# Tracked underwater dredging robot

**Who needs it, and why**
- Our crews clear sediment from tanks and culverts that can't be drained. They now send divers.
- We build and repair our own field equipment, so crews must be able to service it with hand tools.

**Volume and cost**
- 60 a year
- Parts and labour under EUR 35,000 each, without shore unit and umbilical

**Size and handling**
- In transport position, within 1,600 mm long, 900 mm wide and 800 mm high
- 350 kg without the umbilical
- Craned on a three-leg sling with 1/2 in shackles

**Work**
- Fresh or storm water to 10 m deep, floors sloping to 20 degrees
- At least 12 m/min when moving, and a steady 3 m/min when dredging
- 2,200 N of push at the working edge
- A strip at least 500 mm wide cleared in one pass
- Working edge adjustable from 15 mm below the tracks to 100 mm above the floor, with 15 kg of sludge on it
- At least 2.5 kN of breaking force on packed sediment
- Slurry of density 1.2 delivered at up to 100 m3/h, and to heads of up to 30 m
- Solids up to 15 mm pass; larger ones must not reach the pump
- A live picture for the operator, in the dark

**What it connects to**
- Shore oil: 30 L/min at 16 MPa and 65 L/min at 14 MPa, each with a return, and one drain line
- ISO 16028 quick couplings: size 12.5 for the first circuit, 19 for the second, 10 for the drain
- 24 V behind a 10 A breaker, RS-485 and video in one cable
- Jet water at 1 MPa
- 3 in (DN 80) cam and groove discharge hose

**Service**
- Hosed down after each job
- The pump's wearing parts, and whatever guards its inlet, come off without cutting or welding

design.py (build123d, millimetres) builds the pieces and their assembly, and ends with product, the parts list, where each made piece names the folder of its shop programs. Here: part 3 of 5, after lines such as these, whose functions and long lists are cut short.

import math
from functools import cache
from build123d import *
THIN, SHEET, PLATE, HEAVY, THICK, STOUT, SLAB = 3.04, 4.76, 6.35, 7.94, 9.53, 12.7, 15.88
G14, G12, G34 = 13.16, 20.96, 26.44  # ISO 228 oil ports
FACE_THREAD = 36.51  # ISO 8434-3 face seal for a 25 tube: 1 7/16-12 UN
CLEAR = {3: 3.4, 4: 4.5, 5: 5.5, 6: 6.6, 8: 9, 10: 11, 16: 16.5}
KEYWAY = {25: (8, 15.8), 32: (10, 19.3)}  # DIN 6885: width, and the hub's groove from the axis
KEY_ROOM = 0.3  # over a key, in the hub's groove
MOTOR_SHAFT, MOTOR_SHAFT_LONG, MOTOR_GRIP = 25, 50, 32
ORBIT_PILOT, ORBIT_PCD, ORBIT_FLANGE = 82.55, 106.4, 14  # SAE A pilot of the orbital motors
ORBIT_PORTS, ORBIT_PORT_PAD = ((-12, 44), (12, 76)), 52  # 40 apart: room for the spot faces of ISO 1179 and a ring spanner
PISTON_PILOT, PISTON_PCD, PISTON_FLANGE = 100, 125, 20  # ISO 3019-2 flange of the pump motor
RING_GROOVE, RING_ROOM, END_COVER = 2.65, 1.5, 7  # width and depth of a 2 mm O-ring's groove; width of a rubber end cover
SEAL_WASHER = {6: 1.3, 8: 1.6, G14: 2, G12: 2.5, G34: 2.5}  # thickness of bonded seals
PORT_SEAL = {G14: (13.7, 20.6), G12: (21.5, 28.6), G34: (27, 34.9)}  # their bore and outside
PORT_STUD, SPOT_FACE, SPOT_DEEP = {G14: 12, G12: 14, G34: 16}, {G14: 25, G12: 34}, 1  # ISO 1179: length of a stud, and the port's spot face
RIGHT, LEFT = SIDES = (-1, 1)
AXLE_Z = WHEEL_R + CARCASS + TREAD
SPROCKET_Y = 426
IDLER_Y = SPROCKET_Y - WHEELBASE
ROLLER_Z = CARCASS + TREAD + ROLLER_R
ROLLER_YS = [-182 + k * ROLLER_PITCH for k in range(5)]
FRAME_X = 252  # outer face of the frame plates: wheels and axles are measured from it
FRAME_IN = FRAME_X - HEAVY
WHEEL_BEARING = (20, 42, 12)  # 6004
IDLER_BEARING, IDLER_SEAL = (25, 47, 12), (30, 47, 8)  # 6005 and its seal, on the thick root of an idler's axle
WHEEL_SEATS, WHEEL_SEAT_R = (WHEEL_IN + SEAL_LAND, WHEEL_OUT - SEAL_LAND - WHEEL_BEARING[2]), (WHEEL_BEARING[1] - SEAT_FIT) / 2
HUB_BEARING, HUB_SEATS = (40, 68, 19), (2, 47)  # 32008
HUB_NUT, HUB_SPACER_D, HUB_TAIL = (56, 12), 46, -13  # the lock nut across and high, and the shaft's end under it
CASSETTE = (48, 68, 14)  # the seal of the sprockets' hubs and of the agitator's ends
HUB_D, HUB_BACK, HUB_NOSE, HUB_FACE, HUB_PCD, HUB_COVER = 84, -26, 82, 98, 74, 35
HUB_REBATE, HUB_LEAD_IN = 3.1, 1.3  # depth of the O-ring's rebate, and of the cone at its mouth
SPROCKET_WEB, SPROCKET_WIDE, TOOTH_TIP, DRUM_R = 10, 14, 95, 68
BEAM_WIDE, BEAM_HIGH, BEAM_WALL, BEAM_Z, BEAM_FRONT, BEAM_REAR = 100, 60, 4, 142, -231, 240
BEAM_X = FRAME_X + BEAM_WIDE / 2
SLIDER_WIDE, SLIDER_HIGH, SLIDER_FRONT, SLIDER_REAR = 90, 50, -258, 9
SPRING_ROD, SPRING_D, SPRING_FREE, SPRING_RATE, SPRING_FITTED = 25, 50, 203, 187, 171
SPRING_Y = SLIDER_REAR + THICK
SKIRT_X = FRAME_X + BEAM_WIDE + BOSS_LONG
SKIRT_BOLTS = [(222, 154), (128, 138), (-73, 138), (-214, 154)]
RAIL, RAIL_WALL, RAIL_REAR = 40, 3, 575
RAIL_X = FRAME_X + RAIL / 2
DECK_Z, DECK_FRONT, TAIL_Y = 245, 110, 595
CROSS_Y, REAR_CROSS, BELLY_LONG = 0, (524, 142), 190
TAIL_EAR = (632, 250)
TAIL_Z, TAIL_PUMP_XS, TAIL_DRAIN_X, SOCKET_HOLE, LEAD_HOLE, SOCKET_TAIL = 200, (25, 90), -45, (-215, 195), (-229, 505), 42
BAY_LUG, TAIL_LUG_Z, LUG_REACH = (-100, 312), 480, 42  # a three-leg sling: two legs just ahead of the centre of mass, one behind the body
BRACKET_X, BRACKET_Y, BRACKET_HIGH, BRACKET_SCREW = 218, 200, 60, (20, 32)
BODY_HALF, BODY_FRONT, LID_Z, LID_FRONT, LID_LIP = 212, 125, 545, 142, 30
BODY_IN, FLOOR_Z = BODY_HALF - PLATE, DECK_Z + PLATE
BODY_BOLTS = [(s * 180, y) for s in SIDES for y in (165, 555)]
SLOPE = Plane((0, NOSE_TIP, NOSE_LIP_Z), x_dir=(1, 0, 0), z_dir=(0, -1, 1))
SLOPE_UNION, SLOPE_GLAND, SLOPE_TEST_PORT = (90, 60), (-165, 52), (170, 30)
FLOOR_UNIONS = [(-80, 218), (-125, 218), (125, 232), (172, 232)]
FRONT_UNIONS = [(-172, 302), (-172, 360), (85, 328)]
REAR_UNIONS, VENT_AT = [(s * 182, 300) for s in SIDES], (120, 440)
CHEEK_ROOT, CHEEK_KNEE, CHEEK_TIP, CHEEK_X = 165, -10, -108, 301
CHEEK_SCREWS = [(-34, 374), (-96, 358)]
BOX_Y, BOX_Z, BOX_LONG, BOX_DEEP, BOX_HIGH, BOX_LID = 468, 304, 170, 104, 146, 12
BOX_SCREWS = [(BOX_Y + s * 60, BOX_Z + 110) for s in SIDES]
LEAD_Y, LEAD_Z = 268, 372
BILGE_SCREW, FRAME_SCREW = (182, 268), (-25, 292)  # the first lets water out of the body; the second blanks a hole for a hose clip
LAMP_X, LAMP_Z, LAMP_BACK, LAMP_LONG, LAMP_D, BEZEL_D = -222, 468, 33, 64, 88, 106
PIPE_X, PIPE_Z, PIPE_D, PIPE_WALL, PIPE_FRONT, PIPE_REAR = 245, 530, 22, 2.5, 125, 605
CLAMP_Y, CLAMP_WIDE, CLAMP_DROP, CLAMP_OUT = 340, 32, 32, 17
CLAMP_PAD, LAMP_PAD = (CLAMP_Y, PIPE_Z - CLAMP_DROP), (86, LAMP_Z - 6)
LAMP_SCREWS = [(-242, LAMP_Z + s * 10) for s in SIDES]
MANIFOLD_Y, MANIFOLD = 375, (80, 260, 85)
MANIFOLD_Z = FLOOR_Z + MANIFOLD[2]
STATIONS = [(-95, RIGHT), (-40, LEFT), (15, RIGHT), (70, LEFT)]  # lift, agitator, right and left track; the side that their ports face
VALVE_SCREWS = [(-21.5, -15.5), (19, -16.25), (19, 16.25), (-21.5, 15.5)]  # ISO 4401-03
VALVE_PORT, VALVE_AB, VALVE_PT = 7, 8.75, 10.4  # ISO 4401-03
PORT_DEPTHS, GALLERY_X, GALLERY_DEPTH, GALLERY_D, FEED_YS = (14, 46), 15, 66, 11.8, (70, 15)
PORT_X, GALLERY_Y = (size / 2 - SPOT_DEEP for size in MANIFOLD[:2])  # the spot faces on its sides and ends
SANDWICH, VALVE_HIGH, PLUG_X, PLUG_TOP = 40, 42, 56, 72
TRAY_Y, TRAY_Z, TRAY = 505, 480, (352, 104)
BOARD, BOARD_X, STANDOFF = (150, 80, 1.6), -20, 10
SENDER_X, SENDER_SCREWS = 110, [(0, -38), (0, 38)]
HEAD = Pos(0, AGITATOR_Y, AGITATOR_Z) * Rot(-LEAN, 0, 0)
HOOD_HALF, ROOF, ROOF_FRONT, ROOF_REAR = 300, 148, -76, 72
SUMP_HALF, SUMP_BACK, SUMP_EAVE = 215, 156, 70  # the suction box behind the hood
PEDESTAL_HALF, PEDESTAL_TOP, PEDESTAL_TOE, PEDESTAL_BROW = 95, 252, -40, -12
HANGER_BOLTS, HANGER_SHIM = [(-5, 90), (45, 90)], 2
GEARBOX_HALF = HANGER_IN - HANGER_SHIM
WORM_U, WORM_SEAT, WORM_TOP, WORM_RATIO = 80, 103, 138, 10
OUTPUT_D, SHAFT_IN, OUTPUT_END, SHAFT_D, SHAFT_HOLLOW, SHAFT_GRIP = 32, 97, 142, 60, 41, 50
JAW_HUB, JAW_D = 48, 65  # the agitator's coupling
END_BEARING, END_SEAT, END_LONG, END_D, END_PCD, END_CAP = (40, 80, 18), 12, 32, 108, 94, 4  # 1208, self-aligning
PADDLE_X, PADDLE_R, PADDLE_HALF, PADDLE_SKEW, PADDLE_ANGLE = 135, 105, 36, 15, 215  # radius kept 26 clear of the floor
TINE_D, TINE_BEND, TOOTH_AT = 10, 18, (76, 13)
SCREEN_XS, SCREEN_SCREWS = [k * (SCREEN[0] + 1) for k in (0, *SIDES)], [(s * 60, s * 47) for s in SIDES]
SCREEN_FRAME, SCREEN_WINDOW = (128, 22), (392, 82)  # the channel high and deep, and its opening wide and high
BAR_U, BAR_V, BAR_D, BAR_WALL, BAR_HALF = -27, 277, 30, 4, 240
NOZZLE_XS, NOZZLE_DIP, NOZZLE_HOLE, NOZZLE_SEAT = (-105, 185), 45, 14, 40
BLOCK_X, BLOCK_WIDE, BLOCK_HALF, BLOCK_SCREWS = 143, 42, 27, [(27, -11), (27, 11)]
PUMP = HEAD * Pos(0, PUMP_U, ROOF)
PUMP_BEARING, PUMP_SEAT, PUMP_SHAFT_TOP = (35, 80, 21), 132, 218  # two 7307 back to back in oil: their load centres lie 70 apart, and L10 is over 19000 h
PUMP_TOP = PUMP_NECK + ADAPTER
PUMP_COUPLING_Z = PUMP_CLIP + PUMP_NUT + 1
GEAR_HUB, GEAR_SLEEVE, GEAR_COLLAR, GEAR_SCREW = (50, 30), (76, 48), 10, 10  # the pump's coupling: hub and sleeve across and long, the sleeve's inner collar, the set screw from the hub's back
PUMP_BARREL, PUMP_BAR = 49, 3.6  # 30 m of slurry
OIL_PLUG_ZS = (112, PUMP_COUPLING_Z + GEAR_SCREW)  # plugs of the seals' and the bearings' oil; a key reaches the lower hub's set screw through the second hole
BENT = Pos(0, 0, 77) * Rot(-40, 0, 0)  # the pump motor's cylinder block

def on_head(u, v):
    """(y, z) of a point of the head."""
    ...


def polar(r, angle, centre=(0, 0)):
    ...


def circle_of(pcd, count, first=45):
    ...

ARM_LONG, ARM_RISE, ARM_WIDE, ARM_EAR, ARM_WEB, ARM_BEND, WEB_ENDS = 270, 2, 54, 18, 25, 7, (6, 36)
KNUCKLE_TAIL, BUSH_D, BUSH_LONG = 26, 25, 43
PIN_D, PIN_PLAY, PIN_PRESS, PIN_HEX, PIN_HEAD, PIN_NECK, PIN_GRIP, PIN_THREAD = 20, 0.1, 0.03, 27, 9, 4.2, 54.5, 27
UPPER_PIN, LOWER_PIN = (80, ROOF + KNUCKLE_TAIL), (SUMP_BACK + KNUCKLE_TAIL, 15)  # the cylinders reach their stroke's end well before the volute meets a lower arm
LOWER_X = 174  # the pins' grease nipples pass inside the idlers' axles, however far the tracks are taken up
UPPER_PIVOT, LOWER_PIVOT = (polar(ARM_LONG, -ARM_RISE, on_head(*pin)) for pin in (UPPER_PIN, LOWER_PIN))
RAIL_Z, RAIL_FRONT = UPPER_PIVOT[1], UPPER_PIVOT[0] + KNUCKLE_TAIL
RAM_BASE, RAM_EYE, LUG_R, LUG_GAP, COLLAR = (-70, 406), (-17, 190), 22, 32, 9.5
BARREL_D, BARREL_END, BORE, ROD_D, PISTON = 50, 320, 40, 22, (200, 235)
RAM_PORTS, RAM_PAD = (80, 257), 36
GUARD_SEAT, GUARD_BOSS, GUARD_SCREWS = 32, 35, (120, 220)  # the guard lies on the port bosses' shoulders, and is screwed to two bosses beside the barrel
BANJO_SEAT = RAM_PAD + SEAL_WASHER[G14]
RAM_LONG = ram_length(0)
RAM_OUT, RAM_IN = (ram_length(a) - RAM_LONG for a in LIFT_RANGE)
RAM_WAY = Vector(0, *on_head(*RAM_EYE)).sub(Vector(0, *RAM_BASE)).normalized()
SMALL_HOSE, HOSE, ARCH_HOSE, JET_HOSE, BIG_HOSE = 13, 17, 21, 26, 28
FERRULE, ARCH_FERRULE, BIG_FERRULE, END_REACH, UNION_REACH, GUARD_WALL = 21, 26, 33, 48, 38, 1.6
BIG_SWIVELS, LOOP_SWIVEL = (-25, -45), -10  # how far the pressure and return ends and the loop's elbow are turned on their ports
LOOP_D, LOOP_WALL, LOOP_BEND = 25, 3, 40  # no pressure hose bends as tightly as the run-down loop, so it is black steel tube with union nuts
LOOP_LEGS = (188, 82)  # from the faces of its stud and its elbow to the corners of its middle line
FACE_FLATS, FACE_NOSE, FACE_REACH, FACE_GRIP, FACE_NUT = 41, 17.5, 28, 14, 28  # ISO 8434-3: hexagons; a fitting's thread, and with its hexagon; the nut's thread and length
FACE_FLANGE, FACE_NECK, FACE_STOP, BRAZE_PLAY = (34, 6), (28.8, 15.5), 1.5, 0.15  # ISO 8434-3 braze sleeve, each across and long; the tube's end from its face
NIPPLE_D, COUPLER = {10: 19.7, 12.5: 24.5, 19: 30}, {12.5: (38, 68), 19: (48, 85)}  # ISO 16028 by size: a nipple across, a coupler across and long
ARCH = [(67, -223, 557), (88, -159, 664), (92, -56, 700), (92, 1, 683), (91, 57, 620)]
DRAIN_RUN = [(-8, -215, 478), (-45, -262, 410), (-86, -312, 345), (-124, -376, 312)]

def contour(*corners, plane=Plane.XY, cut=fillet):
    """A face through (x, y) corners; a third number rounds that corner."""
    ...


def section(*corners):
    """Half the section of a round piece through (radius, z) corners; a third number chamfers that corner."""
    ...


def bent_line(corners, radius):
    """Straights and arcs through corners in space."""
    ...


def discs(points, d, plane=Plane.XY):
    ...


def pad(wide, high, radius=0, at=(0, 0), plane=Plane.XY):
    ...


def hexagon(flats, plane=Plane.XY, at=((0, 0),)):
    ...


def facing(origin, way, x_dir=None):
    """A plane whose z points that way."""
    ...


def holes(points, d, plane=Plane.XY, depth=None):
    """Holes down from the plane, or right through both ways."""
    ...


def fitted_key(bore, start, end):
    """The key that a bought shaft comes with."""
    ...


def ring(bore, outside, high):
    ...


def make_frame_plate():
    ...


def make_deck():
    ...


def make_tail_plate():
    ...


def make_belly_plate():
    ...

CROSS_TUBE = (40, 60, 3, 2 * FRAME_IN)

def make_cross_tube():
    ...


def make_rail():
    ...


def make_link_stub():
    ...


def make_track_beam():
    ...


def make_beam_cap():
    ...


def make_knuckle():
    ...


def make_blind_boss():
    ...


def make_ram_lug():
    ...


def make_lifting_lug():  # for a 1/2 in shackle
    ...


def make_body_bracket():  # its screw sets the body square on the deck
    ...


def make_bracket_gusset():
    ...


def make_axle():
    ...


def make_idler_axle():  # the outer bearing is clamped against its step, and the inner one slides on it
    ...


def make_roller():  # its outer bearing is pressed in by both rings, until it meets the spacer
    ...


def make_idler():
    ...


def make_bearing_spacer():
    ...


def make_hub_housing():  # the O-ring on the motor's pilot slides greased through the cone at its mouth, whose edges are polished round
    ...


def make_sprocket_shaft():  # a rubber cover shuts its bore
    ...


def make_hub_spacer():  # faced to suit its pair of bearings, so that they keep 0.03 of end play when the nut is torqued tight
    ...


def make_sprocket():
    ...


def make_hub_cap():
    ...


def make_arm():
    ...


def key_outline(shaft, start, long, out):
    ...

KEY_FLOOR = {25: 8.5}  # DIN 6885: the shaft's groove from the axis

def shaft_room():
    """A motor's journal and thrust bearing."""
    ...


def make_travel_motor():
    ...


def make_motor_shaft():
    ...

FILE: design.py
# Ports of the pump motor: pressure, return, the two ends of the run-down loop, and case drain
PRESSURE_PORT = BENT * Location(facing((54, -6, 140), (1, 0, 0), (0, 1, 0)))
RETURN_PORT = BENT * Location(facing((54, -22, 92), (1, 0, 0), (0, 1, 0)))
LOOP_PORT = BENT * Location(facing((-58, 0, 138), (-1, 0, 0), (0, 0.643, -0.766)))
CHECK_PORT = BENT * Location(facing((-74, 36, 104), (0, 0, -1), (1, 0, 0)))
DRAIN_PORT = BENT * Location(facing((10, -60, 30), (0, -1, 0), (0, 0, -1)))
CARTRIDGES = [BENT * Pos(s * 26, 0, 165) for s in SIDES]


def make_pump_motor():
    block = Plane(BENT)
    with BuildPart() as part:
        extrude(pad(112, 112, 13), PISTON_FLANGE)
        extrude(discs([(0, 0)], PISTON_PILOT - 0.04), -8)
        loft([discs([(0, 0)], d, Plane(Pos(0, y, z) * Rot(-a, 0, 0))) for d, y, z, a in ((88, 0, 18, 0), (84, 0, 40, 4), (88, 5, 72, 20), (92, 20, 101, 36))] + [discs([(0, 0)], 92, block.offset(66))])
        extrude(pad(104, 104, 34, plane=block.offset(62)), 50)
        for at in ((0, -30), (0, 30)):
            extrude(pad(56, 46, 8, at=at, plane=block.offset(48)), 62)
        extrude(pad(100, 100, 32, plane=block.offset(112)), 1.5)
        extrude(pad(106, 106, 34, plane=block.offset(113.5)), 12)
        extrude(pad(108, 84, 14, plane=block.offset(125)), 40)
        extrude(contour((-16, 130), (16, 130), (0, 158), plane=Plane(BENT * Location(Plane.XZ.offset(41)))), 5)
        extrude(contour((-9, 134), (9, 134), (0, 149), plane=Plane(BENT * Location(Plane.XZ.offset(46)))), -3, mode=Mode.SUBTRACT)
        extrude(discs([(-24, 134), (24, 134)], 8, Plane(BENT * Location(Plane.XZ.offset(41)))), 4)
        extrude(hexagon(13, Plane(BENT * Location(facing((-54, 28, 154), (-1, 0, 0))))), 12)  # gauge plug
        for port, d, long in ((PRESSURE_PORT, 42, 20), (RETURN_PORT, 40, 24), (LOOP_PORT, 44, 20), (CHECK_PORT, 38, 20), (DRAIN_PORT, 30, 24)):
            extrude(discs([(0, 0)], d, Plane(port)), -long)
        extrude(pad(40, 24, at=(-48, 32), plane=block.offset(106)), 16)
        for port, d in ((PRESSURE_PORT, G34), (RETURN_PORT, G34), (LOOP_PORT, G34), (CHECK_PORT, G34), (DRAIN_PORT, G14)):
            holes([(0, 0)], d, Plane(port), 15)
        for place in CARTRIDGES:
            holes([(0, 0)], 24, Plane(place), 15)
        holes(circle_of(PISTON_PCD, 4), CLEAR[10], Plane.XY.offset(PISTON_FLANGE), PISTON_FLANGE)
        shaft_room()
    return part.part


def make_relief_cartridge():
    with BuildPart() as part:
        extrude(discs([(0, 0)], 24), -14)
        extrude(hexagon(34), 18)
        extrude(discs([(0, 0)], 18), 26)
        extrude(hexagon(22, Plane.XY.offset(26)), 16)
        holes([(0, 0)], 14, Plane.XY.offset(42), 3)
    return part.part


def make_gearbox():
    """Worm reducer of 80 centres, about its output shaft."""
    front = Plane.XZ.offset(68)
    corners = [(s * 56, 10 + t * 56) for s in SIDES for t in SIDES]
    with BuildPart() as part:
        extrude(contour((-68, -56, 8), (52, -56, 20), (60, 104, 6), (-24, 104, 10), (-68, 76, 8), plane=Plane.YZ), 60, both=True)
        extrude(discs([(0, WORM_U)], 72, Plane.XY.offset(-48)), WORM_SEAT - 3 + 48)
        extrude(pad(124, 124, 14, at=(0, 10), plane=front), 8)
        extrude(pad(70, 12, 5, at=(0, 72), plane=front), 8)
        extrude(discs(corners, 24, front), 8)
        extrude(hexagon(16, front.offset(8), corners), 7)
        extrude(pad(84, 44, 3, at=(0, 6), plane=front.offset(8)), -1.5, mode=Mode.SUBTRACT)
        for x in (-21, -7, 7, 21):  # cooling ribs
            extrude(contour((-68, 70), (-68, 88, 4), (-40, 122, 6), (30, 122, 6), (40, 100), plane=Plane.YZ.offset(x)), 2, both=True)
        for s in SIDES:
            extrude(discs([(s * 44, -46)], 24, Plane.XY.offset(70)), 26)
            extrude(hexagon(14, Plane.XY.offset(96), [(s * 44, -46)]), 7)
        extrude(discs([(0, 0)], 104, Plane.YZ), 72, both=True)
        extrude(discs(circle_of(112, 4), 24, Plane.YZ), 72, both=True)
        extrude(hexagon(13, Plane.YZ, circle_of(112, 4)), 79, both=True)
        extrude(discs([(0, 0)], 72, Plane.YZ), SHAFT_IN - 4, both=True)
        extrude(discs(HANGER_BOLTS, 26, Plane.YZ), GEARBOX_HALF, both=True)
        holes([(0, WORM_U)], JAW_HUB + 6, Plane.XY.offset(WORM_SEAT - 3), -10)
        for s in SIDES:
            holes(HANGER_BOLTS, 10, Plane.YZ.offset(s * GEARBOX_HALF), s * 20)
        holes([(0, 0)], 40.1, Plane.YZ)
        revolve(section((0, -20), (20, -20), (20, -15), (53, -15), (53, 15), (20, 15), (20, 20), (0, 20)).rotate(Axis.Y, 90), Axis.X, mode=Mode.SUBTRACT)
        holes([(0, WORM_U)], 32.1, Plane.XY.offset(WORM_SEAT), WORM_SEAT + 40)
        extrude(discs([(0, WORM_U)], 58, Plane.XY.offset(-26)), 52, mode=Mode.SUBTRACT)
    return part.part


def make_gearbox_output():  # shaft and worm wheel, teeth left out
    half = [(OUTPUT_D / 2 - 0.01, OUTPUT_END, 1), (OUTPUT_D / 2 - 0.01, SHAFT_IN - 2), (20, SHAFT_IN - 2), (20, 14.9), (52, 14.9)]
    with BuildPart() as part:
        revolve(section((0, OUTPUT_END), *half, *[(r, -z, *c) for r, z, *c in reversed(half)], (0, -OUTPUT_END)), Axis.Z)
        for s in SIDES:
            fitted_key(OUTPUT_D, s * (SHAFT_IN + 3), s * (OUTPUT_END - 2))
    return part.part


def make_gearbox_worm():
    with BuildPart() as part:
        revolve(section((0, -39.9), (16, -39.9), (16, -25), (27.5, -25), (27.5, 25), (16, 25), (16, WORM_SEAT), (MOTOR_SHAFT / 2 - 0.01, WORM_SEAT), (MOTOR_SHAFT / 2 - 0.01, WORM_TOP, 1), (0, WORM_TOP)), Axis.Z)
        fitted_key(MOTOR_SHAFT, WORM_SEAT + 3, WORM_TOP - 2)
    return part.part


def make_ram_barrel():
    """Along z from its pin, ports toward +y; stop tubes end the stroke."""
    with BuildPart() as part:
        extrude(discs([(0, 0)], 40, Plane.YZ), RAIL / 2 - 1, both=True)
        revolve(section((0, 12), (15, 12), (15, 34), (BARREL_D / 2, 34, 4), (BARREL_D / 2, BARREL_END - 16), (BARREL_D / 2 + 1.5, BARREL_END - 16), (BARREL_D / 2 + 1.5, BARREL_END, 2), (0, BARREL_END)), Axis.Z)
        extrude(discs([(0, z) for z in RAM_PORTS], 28, Plane.XZ), -RAM_PAD)
        extrude(discs([(0, z) for z in RAM_PORTS], 36, Plane.XZ), -GUARD_SEAT)
        extrude(discs([(0, z) for z in GUARD_SCREWS], 18, Plane.YZ), GUARD_BOSS)
        holes([(0, z) for z in GUARD_SCREWS], 8, Plane.YZ.offset(GUARD_BOSS), 10)
        revolve(section((0, 60), (16, 60), (16, PISTON[0] + RAM_IN), (BORE / 2, PISTON[0] + RAM_IN), (BORE / 2, PISTON[1] + RAM_OUT), (16, PISTON[1] + RAM_OUT), (16, 280),
                        (ROD_D / 2 + 0.04, 280), (ROD_D / 2 + 0.04, BARREL_END), (0, BARREL_END)), Axis.Z, mode=Mode.SUBTRACT)
        holes([(0, z) for z in RAM_PORTS], G14, Plane.XZ.offset(-RAM_PAD), -15)
        holes([(0, z) for z in RAM_PORTS], 6, Plane.XZ.offset(-RAM_PAD), -RAM_PAD)
        holes([(0, 0)], PIN_D, Plane.YZ)
    return part.part


def make_ram_rod():
    with BuildPart() as part:
        revolve(section((0, PISTON[0]), (BORE / 2 - 0.04, PISTON[0]), (BORE / 2 - 0.04, PISTON[1]), (ROD_D / 2, PISTON[1]), (ROD_D / 2, RAM_LONG - 28), (14, RAM_LONG - 18), (14, RAM_LONG - 12), (0, RAM_LONG - 12)), Axis.Z)
        extrude(discs([(0, RAM_LONG)], 40, Plane.YZ), LUG_GAP / 2 - 1, both=True)
        holes([(0, RAM_LONG)], PIN_D, Plane.YZ)
    return part.part


def make_valve():  # ISO 4401-03 with two solenoids and their plugs
    with BuildPart() as part:
        extrude(pad(68, 46, 3), VALVE_HIGH)
        extrude(discs([(0, 23)], 42, Plane.YZ), 100, both=True)
        for s in SIDES:
            extrude(pad(28, 28, 3, at=(s * PLUG_X, 0), plane=Plane.XY.offset(PLUG_TOP)), -36)
        holes(VALVE_SCREWS, CLEAR[5])
        holes(VALVE_SCREWS, 9.5, Plane.XY.offset(60), 60 - VALVE_HIGH)
    return part.part


def make_sandwich_valve():
    with BuildPart() as part:
        extrude(pad(90, 46, 2), SANDWICH)
        extrude(hexagon(22, Plane.YZ, [(0, SANDWICH / 2)]), 62, both=True)
        holes(VALVE_SCREWS, CLEAR[5])
        holes([(-VALVE_AB, 0), (VALVE_AB, 0), (0, -VALVE_PT), (0, VALVE_PT)], VALVE_PORT)
    return part.part


BOX_CORNERS = [(s * (BOX_DEEP / 2 - 9), t * (BOX_LONG / 2 - 9)) for s in SIDES for t in SIDES]


def make_side_box():
    with BuildPart() as part:
        extrude(pad(BOX_DEEP, BOX_LONG, 6), BOX_HIGH)
        extrude(pad(BOX_DEEP - 8, BOX_LONG - 8, 3, plane=Plane.XY.offset(4)), BOX_HIGH, mode=Mode.SUBTRACT)
        extrude(discs(BOX_CORNERS, 14), BOX_HIGH)
        extrude(pad(30, 80, plane=Plane.XY.offset(4)), 40)  # terminal rail
        feet = [(y - BOX_Y, z - BOX_Z) for y, z in BOX_SCREWS]
        extrude(discs(feet, 16, Plane.YZ.offset(BOX_DEEP / 2)), -16)
        holes(feet, 6, Plane.YZ.offset(BOX_DEEP / 2), 12)
        holes(BOX_CORNERS, 4, Plane.XY.offset(BOX_HIGH), 12)
        holes([(0, LEAD_Z - BOX_Z)], 20, Plane.XZ)
        extrude(pad(24, 44, 3, at=(48, 66), plane=Plane.YZ.offset(-BOX_DEEP / 2)), -2)
        for s in SIDES:  # the seam of its outer panel
            extrude(pad(2, BOX_HIGH, at=(-BOX_DEEP / 2 + 10, BOX_HIGH / 2), plane=Plane.XZ.offset(s * BOX_LONG / 2)), -s * 2, mode=Mode.SUBTRACT)
        extrude(discs([(s * (BOX_LONG / 2 - 10), 8) for s in SIDES], 6, Plane.YZ.offset(-BOX_DEEP / 2)), -1.5)  # screw heads
        extrude(discs([(BOX_DEEP / 2 - 10, BOX_HIGH - 8)], 6, Plane.XZ.offset(BOX_LONG / 2)), 1.5)
    return part.part


def make_box_lid():
    with BuildPart() as part:
        extrude(pad(BOX_DEEP - 1, BOX_LONG + 1, 6), BOX_LID)
        fillet(part.edges().group_by(Axis.Z)[-1], 2.5)
        extrude(pad(BOX_DEEP - 30, BOX_LONG - 30, 3), BOX_LID - 4, mode=Mode.SUBTRACT)
        holes(BOX_CORNERS, CLEAR[4])
        holes(BOX_CORNERS, 8, Plane.XY.offset(BOX_LID), 4)
    return part.part


LAMP_LEAD = (24, 26)


def make_lamp():
    """Looks along z from its back."""
    r, face = LAMP_D / 2, LAMP_LONG - 9
    with BuildPart() as part:
        revolve(section((0, 0), (r, 0, 6), (r, face), (BEZEL_D / 2, face, 1), (BEZEL_D / 2, LAMP_LONG, 1.5), (31, LAMP_LONG, 1.5), (31, face), (0, face)), Axis.Z)
        extrude(discs([(0, 22)], 14, Plane.YZ), r + 7, both=True)
        for s in SIDES:
            extrude(hexagon(5, Plane.YZ.offset(s * (r + 7)), [(0, 22)]), -s * 3, mode=Mode.SUBTRACT)
            extrude(pad(5, 20, 2, at=(s * 16, 32), plane=Plane.XZ.offset(-r)), 4.5, mode=Mode.SUBTRACT)
        holes(circle_of(88, 4, 0), 5, Plane.XY.offset(LAMP_LONG), 2)
        holes([(x - LAMP_X, z - LAMP_Z) for x, z in LAMP_SCREWS], 6, Plane.XY, -12)
        holes([LAMP_LEAD], 8, Plane.XY, -6)
    return part.part


def make_lamp_face():
    with BuildPart() as part:
        extrude(discs([(0, 0)], 61.8), 3)
        extrude(discs([(0, 0)], 18, Plane.XY.offset(3)), 3)
    return part.part


def make_lamp_leds():
    with BuildPart() as part:
        extrude(discs(circle_of(43, 9, 90), 12), 3)
        add(ring(42, 44, 0.5))
    return part.part


def make_video_sender():
    with BuildPart() as part:
        extrude(pad(56, 90, 3), 2)
        extrude(pad(56, 62, 3), 26)
        holes(SENDER_SCREWS, CLEAR[4])
    return part.part


def make_leak_probe():
    with BuildPart() as part:
        extrude(pad(30, 18, 3), 10)
    return part.part


def make_standoff():
    with BuildPart() as part:
        extrude(hexagon(5.5), STANDOFF)
        extrude(discs([(0, 0)], 3), -5)
        holes([(0, 0)], 3, Plane.XY.offset(STANDOFF), 7)
    return part.part


def shaft_key(shaft, start, long):
    with BuildPart() as part:
        extrude(key_outline(shaft, start, long, KEY_FLOOR[shaft]), KEYWAY[shaft][1] - KEY_ROOM - KEY_FLOOR[shaft])
    return part.part


# ---------------------------------------------------------------- hose ends: z points out of the port
def ferrule(plane, d, long):
    """A crimped sleeve with its collar, whose mouth lies at the plane."""
    revolve(plane * section((0, -long), (d / 2 - 1, -long, 1), (d / 2 - 1, 5 - long), (d / 2 - 2.5, 5 - long), (d / 2 - 2.5, 7 - long), (d / 2, 7 - long, 1), (d / 2, 0, 0.8), (0, 0)), Axis(plane.origin, plane.z_dir))


@cache
def hose_end(thread, flats, d, reach):
    with BuildPart() as part:
        extrude(discs([(0, 0)], thread), -PORT_STUD[thread])
        extrude(hexagon(flats), 11)
        extrude(discs([(0, 0)], d - 10), reach)
        ferrule(Plane.XY.offset(reach), d, min(reach - 13, 36))
        holes([(0, 0)], min(thread - 6, d - 14))
    return part.part


FORK = [Pos(0, 0, 16) * Rot(0, s * 25, 0) for s in SIDES]
KNEE = Pos(0, 0, 18) * Rot(-45, 0, 0)  # stands the arched hose upright on the nose, so that the pump motor's hoses rise clear of it
JET_KNEE = Pos(0, 0, 20) * Rot(60, 0, 0)


def bulkhead(thread, flats, d, legs=(), outer=None, nipple=0, coupler=0):
    """Its hexagon bears on the wall at z = 0, and the nut goes on over the inner sleeve; legs lead off a block at a slant, or a quick coupling's nipple or coupler of that size stands outside."""
    with BuildPart() as part:
        extrude(discs([(0, 0)], thread), -18)
        extrude(hexagon(flats), 8)
        extrude(discs([(0, 0)], d - 6, Plane.XY.offset(16)), -46)
        ferrule(facing((0, 0, -END_REACH), (0, 0, -1)), d, 28)
        if legs:
            extrude(pad(d + 9, d + 1, 4, plane=Plane.XY.offset(8)), d + 1)
        if nipple:
            r = NIPPLE_D[nipple] / 2
            revolve(section((0, 8), (r + 3, 8), (r + 3, 34, 2), (r, 34), (r, 42), (r - 1.5, 43.5), (r - 1.5, 46), (r, 47.5), (r, 56, 1), (0, 56)), Axis.Z)
        if coupler:
            r, long, mouth = COUPLER[coupler][0] / 2, COUPLER[coupler][1], NIPPLE_D[coupler] / 2
            revolve(section((0, 8), (r - 4, 8), (r - 4, long - 34), (r, long - 34, 1.5), (r, long - 2, 1.5), (r - 4, long - 2), (r - 4, long), (mouth, long, 0.5), (mouth, long - 2), (0, long - 2)), Axis.Z)
        mouths = [] if nipple or coupler else [Plane(leg * Pos(0, 0, END_REACH)) for leg in legs or [Pos()]]
        for mouth in mouths:
            ferrule(mouth, outer or d, 22 if legs else 36)
            extrude(discs([(0, 0)], d - 7, mouth), -END_REACH + 4)
        for mouth in mouths:
            holes([(0, 0)], d - 13, mouth, END_REACH)
        holes([(0, 0)], d - 12, Plane.XY.offset(20), 2 * END_REACH)
    return part.part


def elbow_mouth(start, bend, turn, tail):
    way = Vector(math.sin(math.radians(turn)), 0, math.cos(math.radians(turn)))
    return Location(facing(Vector(bend * (1 - way.Z), 0, start + bend * way.X) + way * tail, way))


def elbow(run, flats, tube, d, socket=0, thread=0, branch=None):
    """A nut, a tube that turns toward +x, and a sleeve."""
    start, bend, turn, tail = run
    mouth = Plane(elbow_mouth(*run))
    with BuildPart() as part:
        with BuildSketch(Plane.XY.offset(start)):
            Circle(tube / 2)
            Circle(tube / 2 - 3.5, mode=Mode.SUBTRACT)
        revolve(axis=Axis((bend, 0, start), (0, 1, 0)), revolution_arc=turn)
        extrude(discs([(0, 0)], tube + 2), start)
        extrude(discs([(0, 0)], tube + 2, mouth), -tail)
        ferrule(mouth, d, min(tail - 2, 52))
        extrude(hexagon(flats, Plane.XY.offset(-socket)), socket + min(start - 2, 12 if socket else 20))
        if thread:
            extrude(discs([(0, 0)], thread), -PORT_STUD[thread])
        if branch:
            extrude(discs([(0, 0)], tube - 4, Plane(branch)), -40)
            ferrule(Plane(branch), d, 26)
            holes([(0, 0)], tube - 10, Plane(branch), 44)
        if socket:
            holes([(0, 0)], flats - 8, Plane.XY, socket)
        holes([(0, 0)], tube - 8, mouth, tail)
        holes([(0, 0)], tube - 8, Plane.XY.offset(start), start + 20)
    return part.part


# Straight start, bend radius, angle and straight end of each elbow
BAR_ELBOW, PIPE_END, PIPE_ELBOW, LOOP_ELBOW, MOTOR_ELBOW = (36, 42, 90, 42), (14, 22, 60, 48), (10, 20, 90, 26), (28, 34, 90, 80), (18, 28, 90, 46)
SERVICE_ELBOW, DRAIN_ELBOW, TEST_ELBOW = (22, 18, 90, 40), (12, 10, 90, 48), (16, 16, 70, 16)
BIG_END = (22, 34, 45, 44)  # the bay is too narrow for the pump motor's hoses to bend from straight ends
BRANCH = Location(facing((-26, 40, 22), (-0.62, 0.77, 0.15)))
BANJO_HIGH, BANJO_REACH, BANJO_SHANK = 22, 62, 38


def face_end(plane):
    """The hexagon and thread of a face seal fitting, whose face lies at the plane; its O-ring isn't drawn."""
    revolve(plane * section((0, -FACE_NOSE), (FACE_THREAD / 2, -FACE_NOSE), (FACE_THREAD / 2, 0, 1), (0, 0)), Axis(plane.origin, plane.z_dir))
    extrude(hexagon(FACE_FLATS, plane.offset(-FACE_REACH)), FACE_REACH - FACE_NOSE)


def make_loop_stud():
    with BuildPart() as part:
        extrude(discs([(0, 0)], G34), -PORT_STUD[G34])
        face_end(Plane.XY.offset(FACE_REACH))
        holes([(0, 0)], 16)
    return part.part


def make_loop_elbow():  # the check valve lies in its sleeve
    mouth, tube = Plane(elbow_mouth(*LOOP_ELBOW)), 21
    with BuildPart() as part:
        add(elbow(LOOP_ELBOW, 36, tube, 36, thread=G34))
        face_end(mouth)
        holes([(0, 0)], tube - 8, mouth, FACE_REACH)
    return part.part


def make_loop_tube():
    with BuildPart() as part:
        with BuildLine() as path:
            add(bent_line(LOOP_CORNERS, LOOP_BEND))
        with BuildSketch(Plane.XY.offset(FACE_STOP)):
            Circle(LOOP_D / 2)
            Circle(LOOP_D / 2 - LOOP_WALL, mode=Mode.SUBTRACT)
        sweep(path=path.line)
    return part.part


def make_loop_sleeve():
    bore, socket, flange, neck = LOOP_D / 2 - LOOP_WALL, (LOOP_D + BRAZE_PLAY) / 2, FACE_FLANGE[0] / 2, FACE_NECK[0] / 2
    with BuildPart() as part:
        revolve(section((bore, 0), (flange, 0, 0.5), (flange, FACE_FLANGE[1]), (neck, FACE_FLANGE[1]), (neck, FACE_NECK[1], 0.5), (socket, FACE_NECK[1], 0.5), (socket, FACE_STOP), (bore, FACE_STOP)), Axis.Z)
    return part.part


def make_loop_nut():
    with BuildPart() as part:
        extrude(hexagon(FACE_FLATS, Plane.XY.offset(-FACE_GRIP)), FACE_NUT)
        holes([(0, 0)], FACE_THREAD, Plane.XY.offset(FACE_FLANGE[1]), FACE_NUT)
        holes([(0, 0)], FACE_NECK[0] + 0.3)
    return part.part


def make_banjo():
    """Its sleeve points along +x."""
    mouth = facing((BANJO_REACH, 0, BANJO_HIGH / 2), (1, 0, 0))
    with BuildPart() as part:
        revolve(section((0, 0), (16, 0, 4), (16, BANJO_HIGH, 4), (0, BANJO_HIGH)), Axis.Z)
        extrude(discs([(0, 0)], 13, mouth), -BANJO_REACH)
        ferrule(mouth, FERRULE, 40)
        holes([(0, 0)], G14 + 0.2)
        holes([(0, 0)], 7, mouth, BANJO_REACH)
    return part.part


def make_banjo_bolt():
    with BuildPart() as part:
        extrude(discs([(0, 0)], G14), -BANJO_SHANK)
        extrude(hexagon(27), 5)
        revolve(section((0, 5), (15.5, 5), (15.5, 12, 1.5), (0, 12)), Axis.Z)
        holes([(0, 0)], 6, Plane.XY.offset(-6), 40)
        holes([(0, -BANJO_HIGH / 2)], 5, Plane.YZ)
    return part.part


def make_hose_union():
    with BuildPart() as part:
        extrude(hexagon(21), 3, both=True)
        for s in SIDES:
            ferrule(facing((0, 0, s * UNION_REACH), (0, 0, s)), 23, UNION_REACH - 3)
        holes([(0, 0)], HOSE + 0.4)
    return part.part


def make_hose_band():
    with BuildPart() as part:
        extrude(discs([(0, 0)], JET_HOSE + 4), 12, both=True)
        for z in (-6, 4):
            add(Pos(0, 0, z) * ring(JET_HOSE + 3, JET_HOSE + 5, 2), mode=Mode.SUBTRACT)
        holes([(0, 0)], JET_HOSE + 0.4)
    return part.part


def make_umbilical_socket():  # its back is moulded onto the lead, so that both its sides may stand in water
    with BuildPart() as part:
        revolve(section((0, -SOCKET_TAIL), (7, -SOCKET_TAIL), (9.5, 12 - SOCKET_TAIL), (9.5, -16), (10, -16), (10, 0), (11, 0), (11, 26, 1), (8, 26), (8, 12), (0, 12)), Axis.Z)
        extrude(hexagon(26), 6)
    return part.part


def make_vent_valve():  # lets air or leaked oil out at 0.3 bar, and is pulled open before the lid is undone
    with BuildPart() as part:
        revolve(section((0, -18), (12, -18), (12, 12), (15, 12), (15, 22, 2), (0, 22)), Axis.Z)
        extrude(hexagon(32), 8)
        holes([(0, 0)], 16, Plane.XY.offset(6), 24)
    return part.part


def make_grease_nipple():  # DIN 71412 A
    with BuildPart() as part:
        revolve(section((0, -5.5), (3, -5.5), (3, 3), (2.3, 4), (2.3, 5.5), (3.25, 7), (3.25, 8), (2, 9.5), (0, 9.5)), Axis.Z)
        extrude(hexagon(7), 3)
    return part.part


def make_nozzle():
    with BuildPart() as part:
        revolve(section((3, -10), (G14 / 2, -10), (G14 / 2, 0), (9.5, 0), (9.5, 6), (5, 24), (2, 24), (3, 6)), Axis.Z)
    return part.part


def make_port_plug():
    with BuildPart() as part:
        revolve(section((0, -PORT_STUD[G14]), (G14 / 2, -PORT_STUD[G14]), (G14 / 2, 0), (9.5, 0), (9.5, 4, 1), (0, 4)), Axis.Z)
        extrude(hexagon(6, Plane.XY.offset(4)), -6, mode=Mode.SUBTRACT)
    return part.part


@cache
def gland(thread, flats, high, bore):
    with BuildPart() as part:
        extrude(hexagon(flats), 3.5)
        revolve(section((0, -8), (thread / 2, -8), (thread / 2, 5.5), (flats / 2, 5.5), (flats / 2, high, 2.5), (0, high)), Axis.Z)
        holes([(0, 0)], bore)
    return part.part


def guard_line(mouth, points, last):
    """From the mouth of a hose end through the points, ending along the way last."""
    return Edge.make_spline([mouth.position, *map(Vector, points)], tangents=[Plane(mouth).z_dir, Vector(last).normalized()])


def spiral_guard(line, d, grip, pitch=20, taped=0):
    """Plastic strip wound along a hose, its first turn sprung onto the hose end's sleeve and some turns taped over; the helix is drawn as slanted rings."""
    turns = round(line.length / pitch)

    def rim(at, r, slant=0, back=0):
        way = line % at
        return Wire.make_circle(r, Plane(Location(Plane(line @ at - way * back, x_dir=Vector(1, 0, 0) - way * way.X, z_dir=way)) * Rot(0, slant, 0)))

    def skin(less):
        first = [rim(0, grip / 2 - 0.15 + GUARD_WALL - less, back=back) for back in (10, -1)]
        coils = [rim((k + step) / turns, d / 2 - dip - less, 10) for k in range(1, turns) for step, dip in (((-0.08, 0), (0, 1.2), (0.08, 0)) if k > taped else ((0, 0),))]
        return Solid.make_loft([*first, *coils, rim(1, d / 2 - less)], ruled=True)
    with BuildPart() as part:
        add(skin(0))
        add(skin(GUARD_WALL), mode=Mode.SUBTRACT)
    return part.part


# ---------------------------------------------------------------- fasteners and bearings
HEX_HEAD = {6: (10, 4), 8: (13, 5.3), 10: (16, 6.4)}  # ISO 4017
CAP_HEAD = {3: (5.5, 2.5), 4: (7, 3), 5: (8.5, 4), 6: (10, 5), 8: (13, 6), 10: (16, 8)}  # ISO 4762
DOME_HEAD = {6: (10.5, 3.3, 4), 8: (14, 4.4, 5)}  # ISO 7380


@cache
def hex_bolt(d, long):
    with BuildPart() as part:
        extrude(hexagon(HEX_HEAD[d][0]), HEX_HEAD[d][1])
        extrude(discs([(0, 0)], d), -long)
    return part.part


@cache
def cap_screw(d, long):
    with BuildPart() as part:
        extrude(discs([(0, 0)], CAP_HEAD[d][0]), d)
        extrude(discs([(0, 0)], d), -long)
        extrude(hexagon(CAP_HEAD[d][1], Plane.XY.offset(d)), -0.55 * d, mode=Mode.SUBTRACT)
    return part.part


@cache
def dome_screw(d, long):
    across, high, key = DOME_HEAD[d]
    with BuildPart() as part:
        revolve(section((0, -long), (d / 2, -long), (d / 2, 0), (across / 2, 0), (across / 2, 0.15 * high), (0.42 * across, 0.55 * high), (0.62 * key, high), (0, high)), Axis.Z)
        extrude(hexagon(key, Plane.XY.offset(high)), -0.6 * high, mode=Mode.SUBTRACT)
    return part.part


@cache
def nut(d, flats, high, collar=0):
    with BuildPart() as part:
        extrude(hexagon(flats), high)
        if collar:
            extrude(discs([(0, 0)], flats - 2), high + collar)
        holes([(0, 0)], d)
    return part.part


@cache
def set_screw(d, long):
    with BuildPart() as part:
        extrude(discs([(0, 0)], d), -long)
        extrude(hexagon(d / 2), -d / 2, mode=Mode.SUBTRACT)
    return part.part


def bearing_nut(d, outside, high):
    with BuildPart() as part:
        add(ring(d, outside, high))
        with PolarLocations(outside / 2, 4):
            Box(5, 6, 30, mode=Mode.SUBTRACT)
    return part.part


@cache
def weld_stud(d, long):
    with BuildPart() as part:
        revolve(section((0, -long), (d / 2, -long, 0.8), (d / 2, 0), (0, 0)), Axis.Z)
    return part.part


def port_seal(thread):
    """A bonded seal under the shoulder of a stud, which lies at z = 0."""
    with BuildPart() as part:
        extrude(discs([(0, 0)], PORT_SEAL[thread][1]), -SEAL_WASHER[thread])
        holes([(0, 0)], PORT_SEAL[thread][0])
    return part.part


def o_ring(bore, cord):
    return Torus((bore + cord) / 2, cord / 2).solid()


def end_cover(bore):
    """A steel cup whose rubber coat is pressed into a bore; z = 0 is its outer face."""
    coat = bore / 2 + 0.15
    with BuildPart() as part:
        revolve(section((0, 0), (coat, 0, 0.5), (coat, -END_COVER, 0.5), (coat - 2.5, -END_COVER), (coat - 2.5, -2), (0, -2)), Axis.Z)
    return part.part


def lip_seal(shaft, outside, wide):
    """Its rubber coat is pressed into the bore, and the shaft spreads its two lips."""
    clear, coat, lip = shaft / 2 + 1, outside / 2 + 0.15, shaft / 2 - (outside - shaft) / 20
    with BuildPart() as part:
        revolve(section((clear, 0), (coat, 0, 0.5), (coat, wide, 0.5), (clear, wide), (lip, wide * 0.7), (lip, wide * 0.6), (clear, wide / 2), (lip, wide * 0.4), (lip, wide * 0.3)), Axis.Z)
    return part.part


def races(bore, outside, wide):
    """Inner and outer ring of a rolling bearing."""
    split_d = round(bore + 0.32 * (outside - bore), 1)
    with BuildPart() as outer:
        add(ring(split_d + 0.1, outside, wide))
        for z, depth in ((0, -0.3), (wide, 0.3)):
            holes([(0, 0)], outside - 0.3 * (outside - bore), Plane.XY.offset(z), depth)
    return ring(bore, split_d, wide), outer.part


# ---------------------------------------------------------------- places; lists run right side first
UP, DOWN, FRONT, REAR = (0, 0, 1), (0, 0, -1), (0, -1, 0), (0, 1, 0)
FLIP = Rot(180, 0, 0)


def at(origin, way, x_dir=None):
    return Location(facing(origin, way, x_dir))


def out(side, x, y, z):
    """z points out of that side of the robot."""
    return at((side * x, y, z), (side, 0, 0), REAR)


def upright(x, thick):
    """A pair of plates drawn in side view, their inner faces x from the middle."""
    return [Location(Plane.YZ.offset(x if s == LEFT else -x - thick)) for s in SIDES]


def across(y):
    """A plate drawn in front view, its rear face at y."""
    return Location(Plane.XZ.offset(-y))


def lengthwise(x, y, z):
    return at((x, y, z), REAR, (1, 0, 0))


def over(places, points=((0, 0),), z=0, turn=Rot()):
    """A pattern on each of the places."""
    return [place * Pos(*point, z) * turn for place in places for point in points]


def stacked(places, *heights):
    return [place * Pos(0, 0, z) for place in places for z in heights]


def sealed(thread, *ports):
    """Where the fittings of these ports stand, each on its bonded seal."""
    return stacked(ports, SEAL_WASHER[thread])


def copies(piece, places):
    return [place * piece for place in places]


ORIGIN = [Pos()]
HUBS = [out(s, FRAME_X, SPROCKET_Y, AXLE_Z) for s in SIDES]
ROLLERS = [out(s, FRAME_X, y, ROLLER_Z) for s in SIDES for y in ROLLER_YS]
IDLERS = [out(s, FRAME_X, IDLER_Y, AXLE_Z) for s in SIDES]
WHEELS = ROLLERS + IDLERS
WHEEL_BEARINGS = stacked(ROLLERS, *WHEEL_SEATS) + stacked(IDLERS, WHEEL_SEATS[1])
WHEEL_ENDS = stacked(WHEELS, WHEEL_SEATS[1] + WHEEL_BEARING[2])
BEAMS = [lengthwise(s * BEAM_X, 0, BEAM_Z) for s in SIDES]
SPRING_STUDS = over(BEAMS, z=SLIDER_REAR, turn=FLIP)
ADJUSTER_LONG, ADJUSTER_TIP = 80, SPRING_Y + SPRING_FITTED + 10
SKIRT_BOSSES = [out(s, SKIRT_X, *point) for s in SIDES for point in SKIRT_BOLTS]
TRAVEL_MOTORS = [at((s * (FRAME_X + HUB_BACK), SPROCKET_Y, AXLE_Z), (-s, 0, 0), (0, 0, -s)) for s in SIDES]
MANIFOLD_AT = Pos(0, MANIFOLD_Y, MANIFOLD_Z)
VALVES = [MANIFOLD_AT * Pos(0, y, 0) for y, _ in STATIONS]

SERVICE_PORTS = sealed(G14, *[MANIFOLD_AT * at((side * PORT_X, y, -depth), (side, 0, 0), REAR) for y, side in STATIONS for depth in PORT_DEPTHS])
FEED_PORTS = sealed(G12, *[MANIFOLD_AT * at((s * PORT_X, y, -GALLERY_DEPTH), (s, 0, 0), REAR) for s, y in zip(SIDES, FEED_YS)])
GALLERY_PORTS = sealed(G14, *[MANIFOLD_AT * at((s * GALLERY_X, t * GALLERY_Y, -GALLERY_DEPTH), (0, t, 0)) for t in SIDES for s in SIDES])
SERVICE_ELBOWS = [port * Rot(0, 0, 180 - rise) for port, rise in zip(SERVICE_PORTS[2:4], (15, 15))]
STRAIGHT_PORTS = SERVICE_PORTS[:2] + SERVICE_PORTS[4:]
TRAY_AT = Pos(0, TRAY_Y, TRAY_Z + SHEET)
BOARD_AT = TRAY_AT * Pos(BOARD_X, 0, STANDOFF)
BOX_AT = Pos(-BODY_HALF - BOX_DEEP / 2, BOX_Y, BOX_Z)
BOX_BOLTS = [out(LEFT, -BODY_IN, *point) for point in BOX_SCREWS]
SCREW_PADS = [out(s, BODY_IN, *CLAMP_PAD) for s in SIDES] + [out(RIGHT, BODY_IN, *LAMP_PAD)]
LAMP_AT = at((LAMP_X, LAMP_BACK, LAMP_Z), FRONT, (1, 0, 0))
PIPE_CLAMPS = [at((s * PIPE_X, CLAMP_Y, PIPE_Z), (0, -s, 0), (s, 0, 0)) for s in SIDES]
LEAD_GLANDS = [BOX_AT * at((0, s * BOX_LONG / 2, LEAD_Z - BOX_Z), (0, s, 0)) for s in SIDES] + [out(RIGHT, BODY_HALF, LEAD_Y, LEAD_Z)]
LAMP_GLAND, TAIL_SOCKET = Location(SLOPE) * Pos(*SLOPE_GLAND, 0), lengthwise(SOCKET_HOLE[0], TAIL_Y, SOCKET_HOLE[1])
FLOOR_BULKHEADS = over(ORIGIN, FLOOR_UNIONS, DECK_Z, FLIP)
FRONT_BULKHEADS = over([across(BODY_FRONT)], FRONT_UNIONS)
REAR_BULKHEADS = [lengthwise(x, TAIL_Y, z) for x, z in REAR_UNIONS]
DRAIN_BULKHEAD, SLOPE_BULKHEAD = lengthwise(TAIL_DRAIN_X, TAIL_Y, TAIL_Z), Location(SLOPE) * Pos(*SLOPE_UNION, 0)
LIFT_FORKS, RETURN_BULKHEAD = FRONT_BULKHEADS[:2], FRONT_BULKHEADS[2]
BULKHEADS, COUPLINGS = [*FLOOR_BULKHEADS, RETURN_BULKHEAD], [*REAR_BULKHEADS, DRAIN_BULKHEAD]
VENT, TEST_PORT = lengthwise(VENT_AT[0], TAIL_Y, VENT_AT[1]), Location(SLOPE) * Pos(*SLOPE_TEST_PORT, SEAL_WASHER[G14]) * Rot(0, 0, 120)
LIFTING_LUGS = [at((s * FRAME_IN, *BAY_LUG), REAR, (0, 0, -s)) for s in SIDES]
TAIL_LUG = at((0, TAIL_Y, TAIL_LUG_Z), (1, 0, 0), DOWN)
BRACKET_BOLTS = [out(s, BODY_HALF + 16, BRACKET_Y + BRACKET_SCREW[0], DECK_Z + BRACKET_SCREW[1]) for s in SIDES]
CHEEK_HEADS = [out(s, CHEEK_X + SHEET, *point) for s in SIDES for point in CHEEK_SCREWS]
FRAME_HEADS, BILGE_AT = [out(s, FRAME_X, *FRAME_SCREW) for s in SIDES], out(RIGHT, BODY_HALF, *BILGE_SCREW)
DECK_GLAND = Pos(*LEAD_HOLE, DECK_Z) * Rot(0, 0, 30)
BIG_BULKHEADS = [lengthwise(x, TAIL_Y, TAIL_Z) for x in TAIL_PUMP_XS] + [out(RIGHT, FRAME_X, *TAIL_EAR)]

# Arms 1 and 2 are the upper pair. Knuckles 1 to 4 are on the chassis, 5 to 8 on the head; pins 9 to 12 hold the cylinders.
PAIRS = [(RAIL_X, UPPER_PIVOT, UPPER_PIN, UP), (LOWER_X, LOWER_PIVOT, LOWER_PIN, REAR)]
ARMS = [Pos(s * x, *pivot) * Rot(-ARM_RISE, 0, 0) for x, pivot, _, _ in PAIRS for s in SIDES]
KNUCKLES = ([at((s * x, *pivot), (1, 0, 0), FRONT) for x, pivot, _, _ in PAIRS for s in SIDES] + [HEAD * at((s * x, *pin), (1, 0, 0), nose) for x, _, pin, nose in PAIRS for s in SIDES])
RAMS = [at((s * RAIL_X, *RAM_BASE), RAM_WAY, (1, 0, 0)) for s in SIDES]
LUG_OUT = RAIL_X + LUG_GAP / 2 + PLATE
PINS = ([out(s, x + ARM_WIDE / 2, *pivot) for x, pivot, _, _ in PAIRS for s in SIDES] + [out(s, x + ARM_WIDE / 2, *on_head(*pin)) for x, _, pin, _ in PAIRS for s in SIDES]
        + [out(s, FRAME_X + RAIL + PLATE, *RAM_BASE) for s in SIDES] + [out(s, LUG_OUT, *on_head(*RAM_EYE)) for s in SIDES])
PIN_TAILS = over(PINS, z=-PIN_GRIP, turn=FLIP)
BANJOS = [ram * at((0, BANJO_SEAT, z), (0, 1, 0), way) for ram, way in zip(RAMS, ((0, 0, 1), (-0.5, 0, -0.87))) for z in RAM_PORTS]
GUARD_BOLTS = [RAMS[0] * at((GUARD_BOSS + THIN, 0, z), (1, 0, 0)) for z in GUARD_SCREWS]

SHAFTS = [HEAD * out(s, 0, 0, 0) for s in SIDES]
ENDS = stacked(SHAFTS, HOOD_HALF)
WORM = HEAD * Pos(0, WORM_U, 0)
AGITATOR_MOTOR = WORM * Pos(0, 0, PEDESTAL_TOP)
PADDLES = [HEAD * at((s * PADDLE_X, 0, 0), (1, 0, 0), (0, *polar(1, PADDLE_ANGLE))) * Rot(s * PADDLE_SKEW, 0, 0) for s in SIDES]
TEETH_AT = [paddle * at((*TOOTH_AT, s * HEAVY / 2), (0, 0, s)) for paddle, s in zip(PADDLES, SIDES)]
SUMP_WALL = HEAD * across(SUMP_BACK - PLATE)
SCREENS = over([SUMP_WALL], [(x, 0) for x in SCREEN_XS], SCREEN_FRAME[1])
HANGER_HEADS = [HEAD * out(s, PEDESTAL_HALF, *point) for s in SIDES for point in HANGER_BOLTS]
BAR = HEAD * Pos(0, BAR_U, BAR_V) * Rot(90 + NOZZLE_DIP, 0, 0)
BAR_CLAMPS = [HEAD * at((s * BLOCK_X, BAR_U, BAR_V), (1, 0, 0), REAR) for s in SIDES]
BAR_ENDS = [HEAD * out(s, BAR_HALF, BAR_U, BAR_V) for s in SIDES]
PIPE_FRONTS = [at((s * PIPE_X, PIPE_FRONT, PIPE_Z), FRONT, (s * 0.5, 0, -0.87)) for s in SIDES]
PIPE_REARS = [at((s * PIPE_X, PIPE_REAR, PIPE_Z), REAR, (-s, 0, 0)) for s in SIDES]
PUMP_MOTOR = PUMP * Pos(0, 0, PUMP_TOP)
*MOTOR_PORTS, ARCH_PORT = sealed(G12, *[motor * at((x, ORBIT_PORT_PAD, z), REAR, UP) for motor in TRAVEL_MOTORS + [AGITATOR_MOTOR] for x, z in ORBIT_PORTS])
ARCH_ELBOW = ARCH_PORT * Rot(0, 0, 20)
*BIG_PORTS, CHECK_AT, LOOP_AT = sealed(G34, *[PUMP_MOTOR * port * Rot(0, 0, swivel) for port, swivel in zip((PRESSURE_PORT, RETURN_PORT, CHECK_PORT, LOOP_PORT), (*BIG_SWIVELS, 0, LOOP_SWIVEL))])
LOOP_FACES = [CHECK_AT * Pos(0, 0, FACE_REACH), LOOP_AT * elbow_mouth(*LOOP_ELBOW)]
LOOP_CORNERS = [(LOOP_FACES[0].inverse() * place).position for place in stacked(LOOP_FACES[:1], FACE_STOP, LOOP_LEGS[0]) + stacked(LOOP_FACES[1:], LOOP_LEGS[1], FACE_STOP)]
GEAR_HUBS = [PUMP * Pos(0, 0, PUMP_COUPLING_Z), PUMP_MOTOR * Pos(0, 0, GEAR_HUB[1] - MOTOR_SHAFT_LONG) * FLIP]  # on the pump shaft's shoulder, and flush with the end of the motor's shaft
DRAIN_AT, BANJO_MOUTH = PUMP_MOTOR * DRAIN_PORT * Pos(0, 0, SEAL_WASHER[G14]), at((BANJO_REACH, 0, BANJO_HIGH / 2), (1, 0, 0))
OIL_PLUGS = [PUMP * at((*polar(PUMP_BARREL + 1, 45), z), (1, 1, 0)) for z in OIL_PLUG_ZS]
ARCH_LINE = guard_line(ARCH_ELBOW * elbow_mouth(*MOTOR_ELBOW), ARCH, (-0.05, 0.41, -0.93))
DRAIN_LINE = guard_line(DRAIN_AT * elbow_mouth(*DRAIN_ELBOW), DRAIN_RUN, (-0.5, -0.8, -0.35))
UNIONS = [at((-82, -240, 419), (0.9, 0.37, -0.2)), at((92, -178, 405), (0.45, 0.3, 0.84)), at((128, -112, 425), (-0.62, 0.3, -0.72))]

if __name__ == "__main__":
    wheel_inner, wheel_outer = races(*WHEEL_BEARING)
    idler_inner, idler_outer = races(*IDLER_BEARING)
    hub_inner, hub_outer = races(*HUB_BEARING)
    end_inner, end_outer = races(*END_BEARING)
    pump_inner, pump_outer = races(*PUMP_BEARING)
    arm, valve, sandwich, lifting_lug = make_arm(), make_valve(), make_sandwich_valve(), make_lifting_lug()
    assembly = Compound(children=[
        *copies(make_frame_plate(), upright(FRAME_IN, HEAVY)),  # Frame plate
        Pos(0, 0, DECK_Z - SHEET) * make_deck(),  # Deck-1
        across(TAIL_Y) * make_tail_plate(),  # Tail plate-1
        Pos(0, CROSS_Y, LOWER_PIVOT[1] + CROSS_TUBE[1] / 2) * make_belly_plate(),  # Belly plate-1
        *copies(make_cross_tube(), [out(LEFT, -FRAME_IN, *point) for point in ((CROSS_Y, LOWER_PIVOT[1]), REAR_CROSS)]),  # Cross tube
        *copies(make_rail(), [lengthwise(s * RAIL_X, RAIL_FRONT, RAIL_Z) for s in SIDES]),  # Rail
        *copies(make_link_stub(), [lengthwise(s * LOWER_X, LOWER_PIVOT[0] + KNUCKLE_TAIL, LOWER_PIVOT[1]) for s in SIDES]),  # Link stub
        *copies(make_knuckle(), KNUCKLES),  # Knuckle
        *copies(make_track_beam(), stacked(BEAMS, BEAM_FRONT)),  # Track beam
        *copies(make_beam_cap(), stacked(BEAMS, BEAM_REAR)),  # Beam cap
        *copies(make_blind_boss(), SKIRT_BOSSES + over(ORIGIN, BODY_BOLTS, FLOOR_Z, FLIP)),  # Blind boss
        *copies(make_ram_lug(), upright(FRAME_X + RAIL, PLATE)),  # Ram lug
        *copies(lifting_lug, LIFTING_LUGS),  # Lifting lug
        *copies(make_body_bracket(), over(upright(BRACKET_X, HEAVY), [(BRACKET_Y, DECK_Z)])),  # Body bracket
        *copies(make_bracket_gusset(), [at((s * BRACKET_X, BRACKET_Y - PLATE / 2, DECK_Z), (0, -s, 0), (s, 0, 0)) for s in SIDES]),  # Bracket gusset
        *copies(hex_bolt(8, 16), BRACKET_BOLTS),  # Bracket screw
        *copies(make_hub_housing(), HUBS),  # Hub housing
        *copies(hex_bolt(10, 25), over(HUBS, circle_of(ORBIT_PCD, 4, 0))),  # Hub bolt
        *copies(hub_inner, stacked(HUBS, *HUB_SEATS)),  # Hub bearing cone
        *copies(hub_outer, stacked(HUBS, *HUB_SEATS)),  # Hub bearing cup
        *copies(make_hub_spacer(), stacked(HUBS, HUB_SEATS[0] + HUB_BEARING[2])),  # Hub spacer
        *copies(lip_seal(*CASSETTE), stacked(HUBS, HUB_NOSE - CASSETTE[2] - 1)),  # Hub seal
        *copies(make_sprocket_shaft(), HUBS),  # Sprocket shaft
        *copies(end_cover(HUB_COVER), stacked(HUBS, HUB_FACE + 6)),  # Hub end cover
        *copies(bearing_nut(HUB_BEARING[0], *HUB_NUT), stacked(HUBS, HUB_SEATS[0] - HUB_NUT[1])),  # Hub lock nut
        *copies(o_ring(82, 2), stacked(HUBS, HUB_BACK + HUB_REBATE / 2)),  # Hub ring
        *copies(make_sprocket(), HUBS),  # Sprocket
        *copies(make_hub_cap(), stacked(HUBS, HUB_FACE + SPROCKET_WEB)),  # Hub cap
        *copies(hex_bolt(10, 25), over(HUBS, circle_of(HUB_PCD, 6, 30), HUB_FACE + SPROCKET_WEB + THIN)),  # Sprocket bolt
        *copies(make_travel_motor(), TRAVEL_MOTORS),  # Travel motor
        *copies(make_motor_shaft(), over(HUBS, z=HUB_BACK, turn=FLIP)),  # Travel motor shaft
        *copies(cap_screw(10, 30), over(TRAVEL_MOTORS, circle_of(ORBIT_PCD, 4), ORBIT_FLANGE)),  # Travel motor screw
        *copies(make_axle(), ROLLERS),  # Axle
        *copies(make_idler_axle(), IDLERS),  # Idler axle
        *copies(nut(16, 24, 10.5, 5.5), over(ROLLERS, z=-HEAVY, turn=FLIP) + over(IDLERS, z=-THICK, turn=FLIP)),  # Axle nut
        *copies(make_roller(), ROLLERS),  # Roller
        *copies(make_idler(), IDLERS),  # Idler
        *copies(wheel_inner, WHEEL_BEARINGS),  # Wheel bearing inner
        *copies(wheel_outer, WHEEL_BEARINGS),  # Wheel bearing outer
        *copies(idler_inner, stacked(IDLERS, WHEEL_SEATS[0])),  # Idler bearing inner
        *copies(idler_outer, stacked(IDLERS, WHEEL_SEATS[0])),  # Idler bearing outer
        *copies(make_bearing_spacer(), stacked(ROLLERS, WHEEL_SEATS[0] + WHEEL_BEARING[2])),  # Bearing spacer
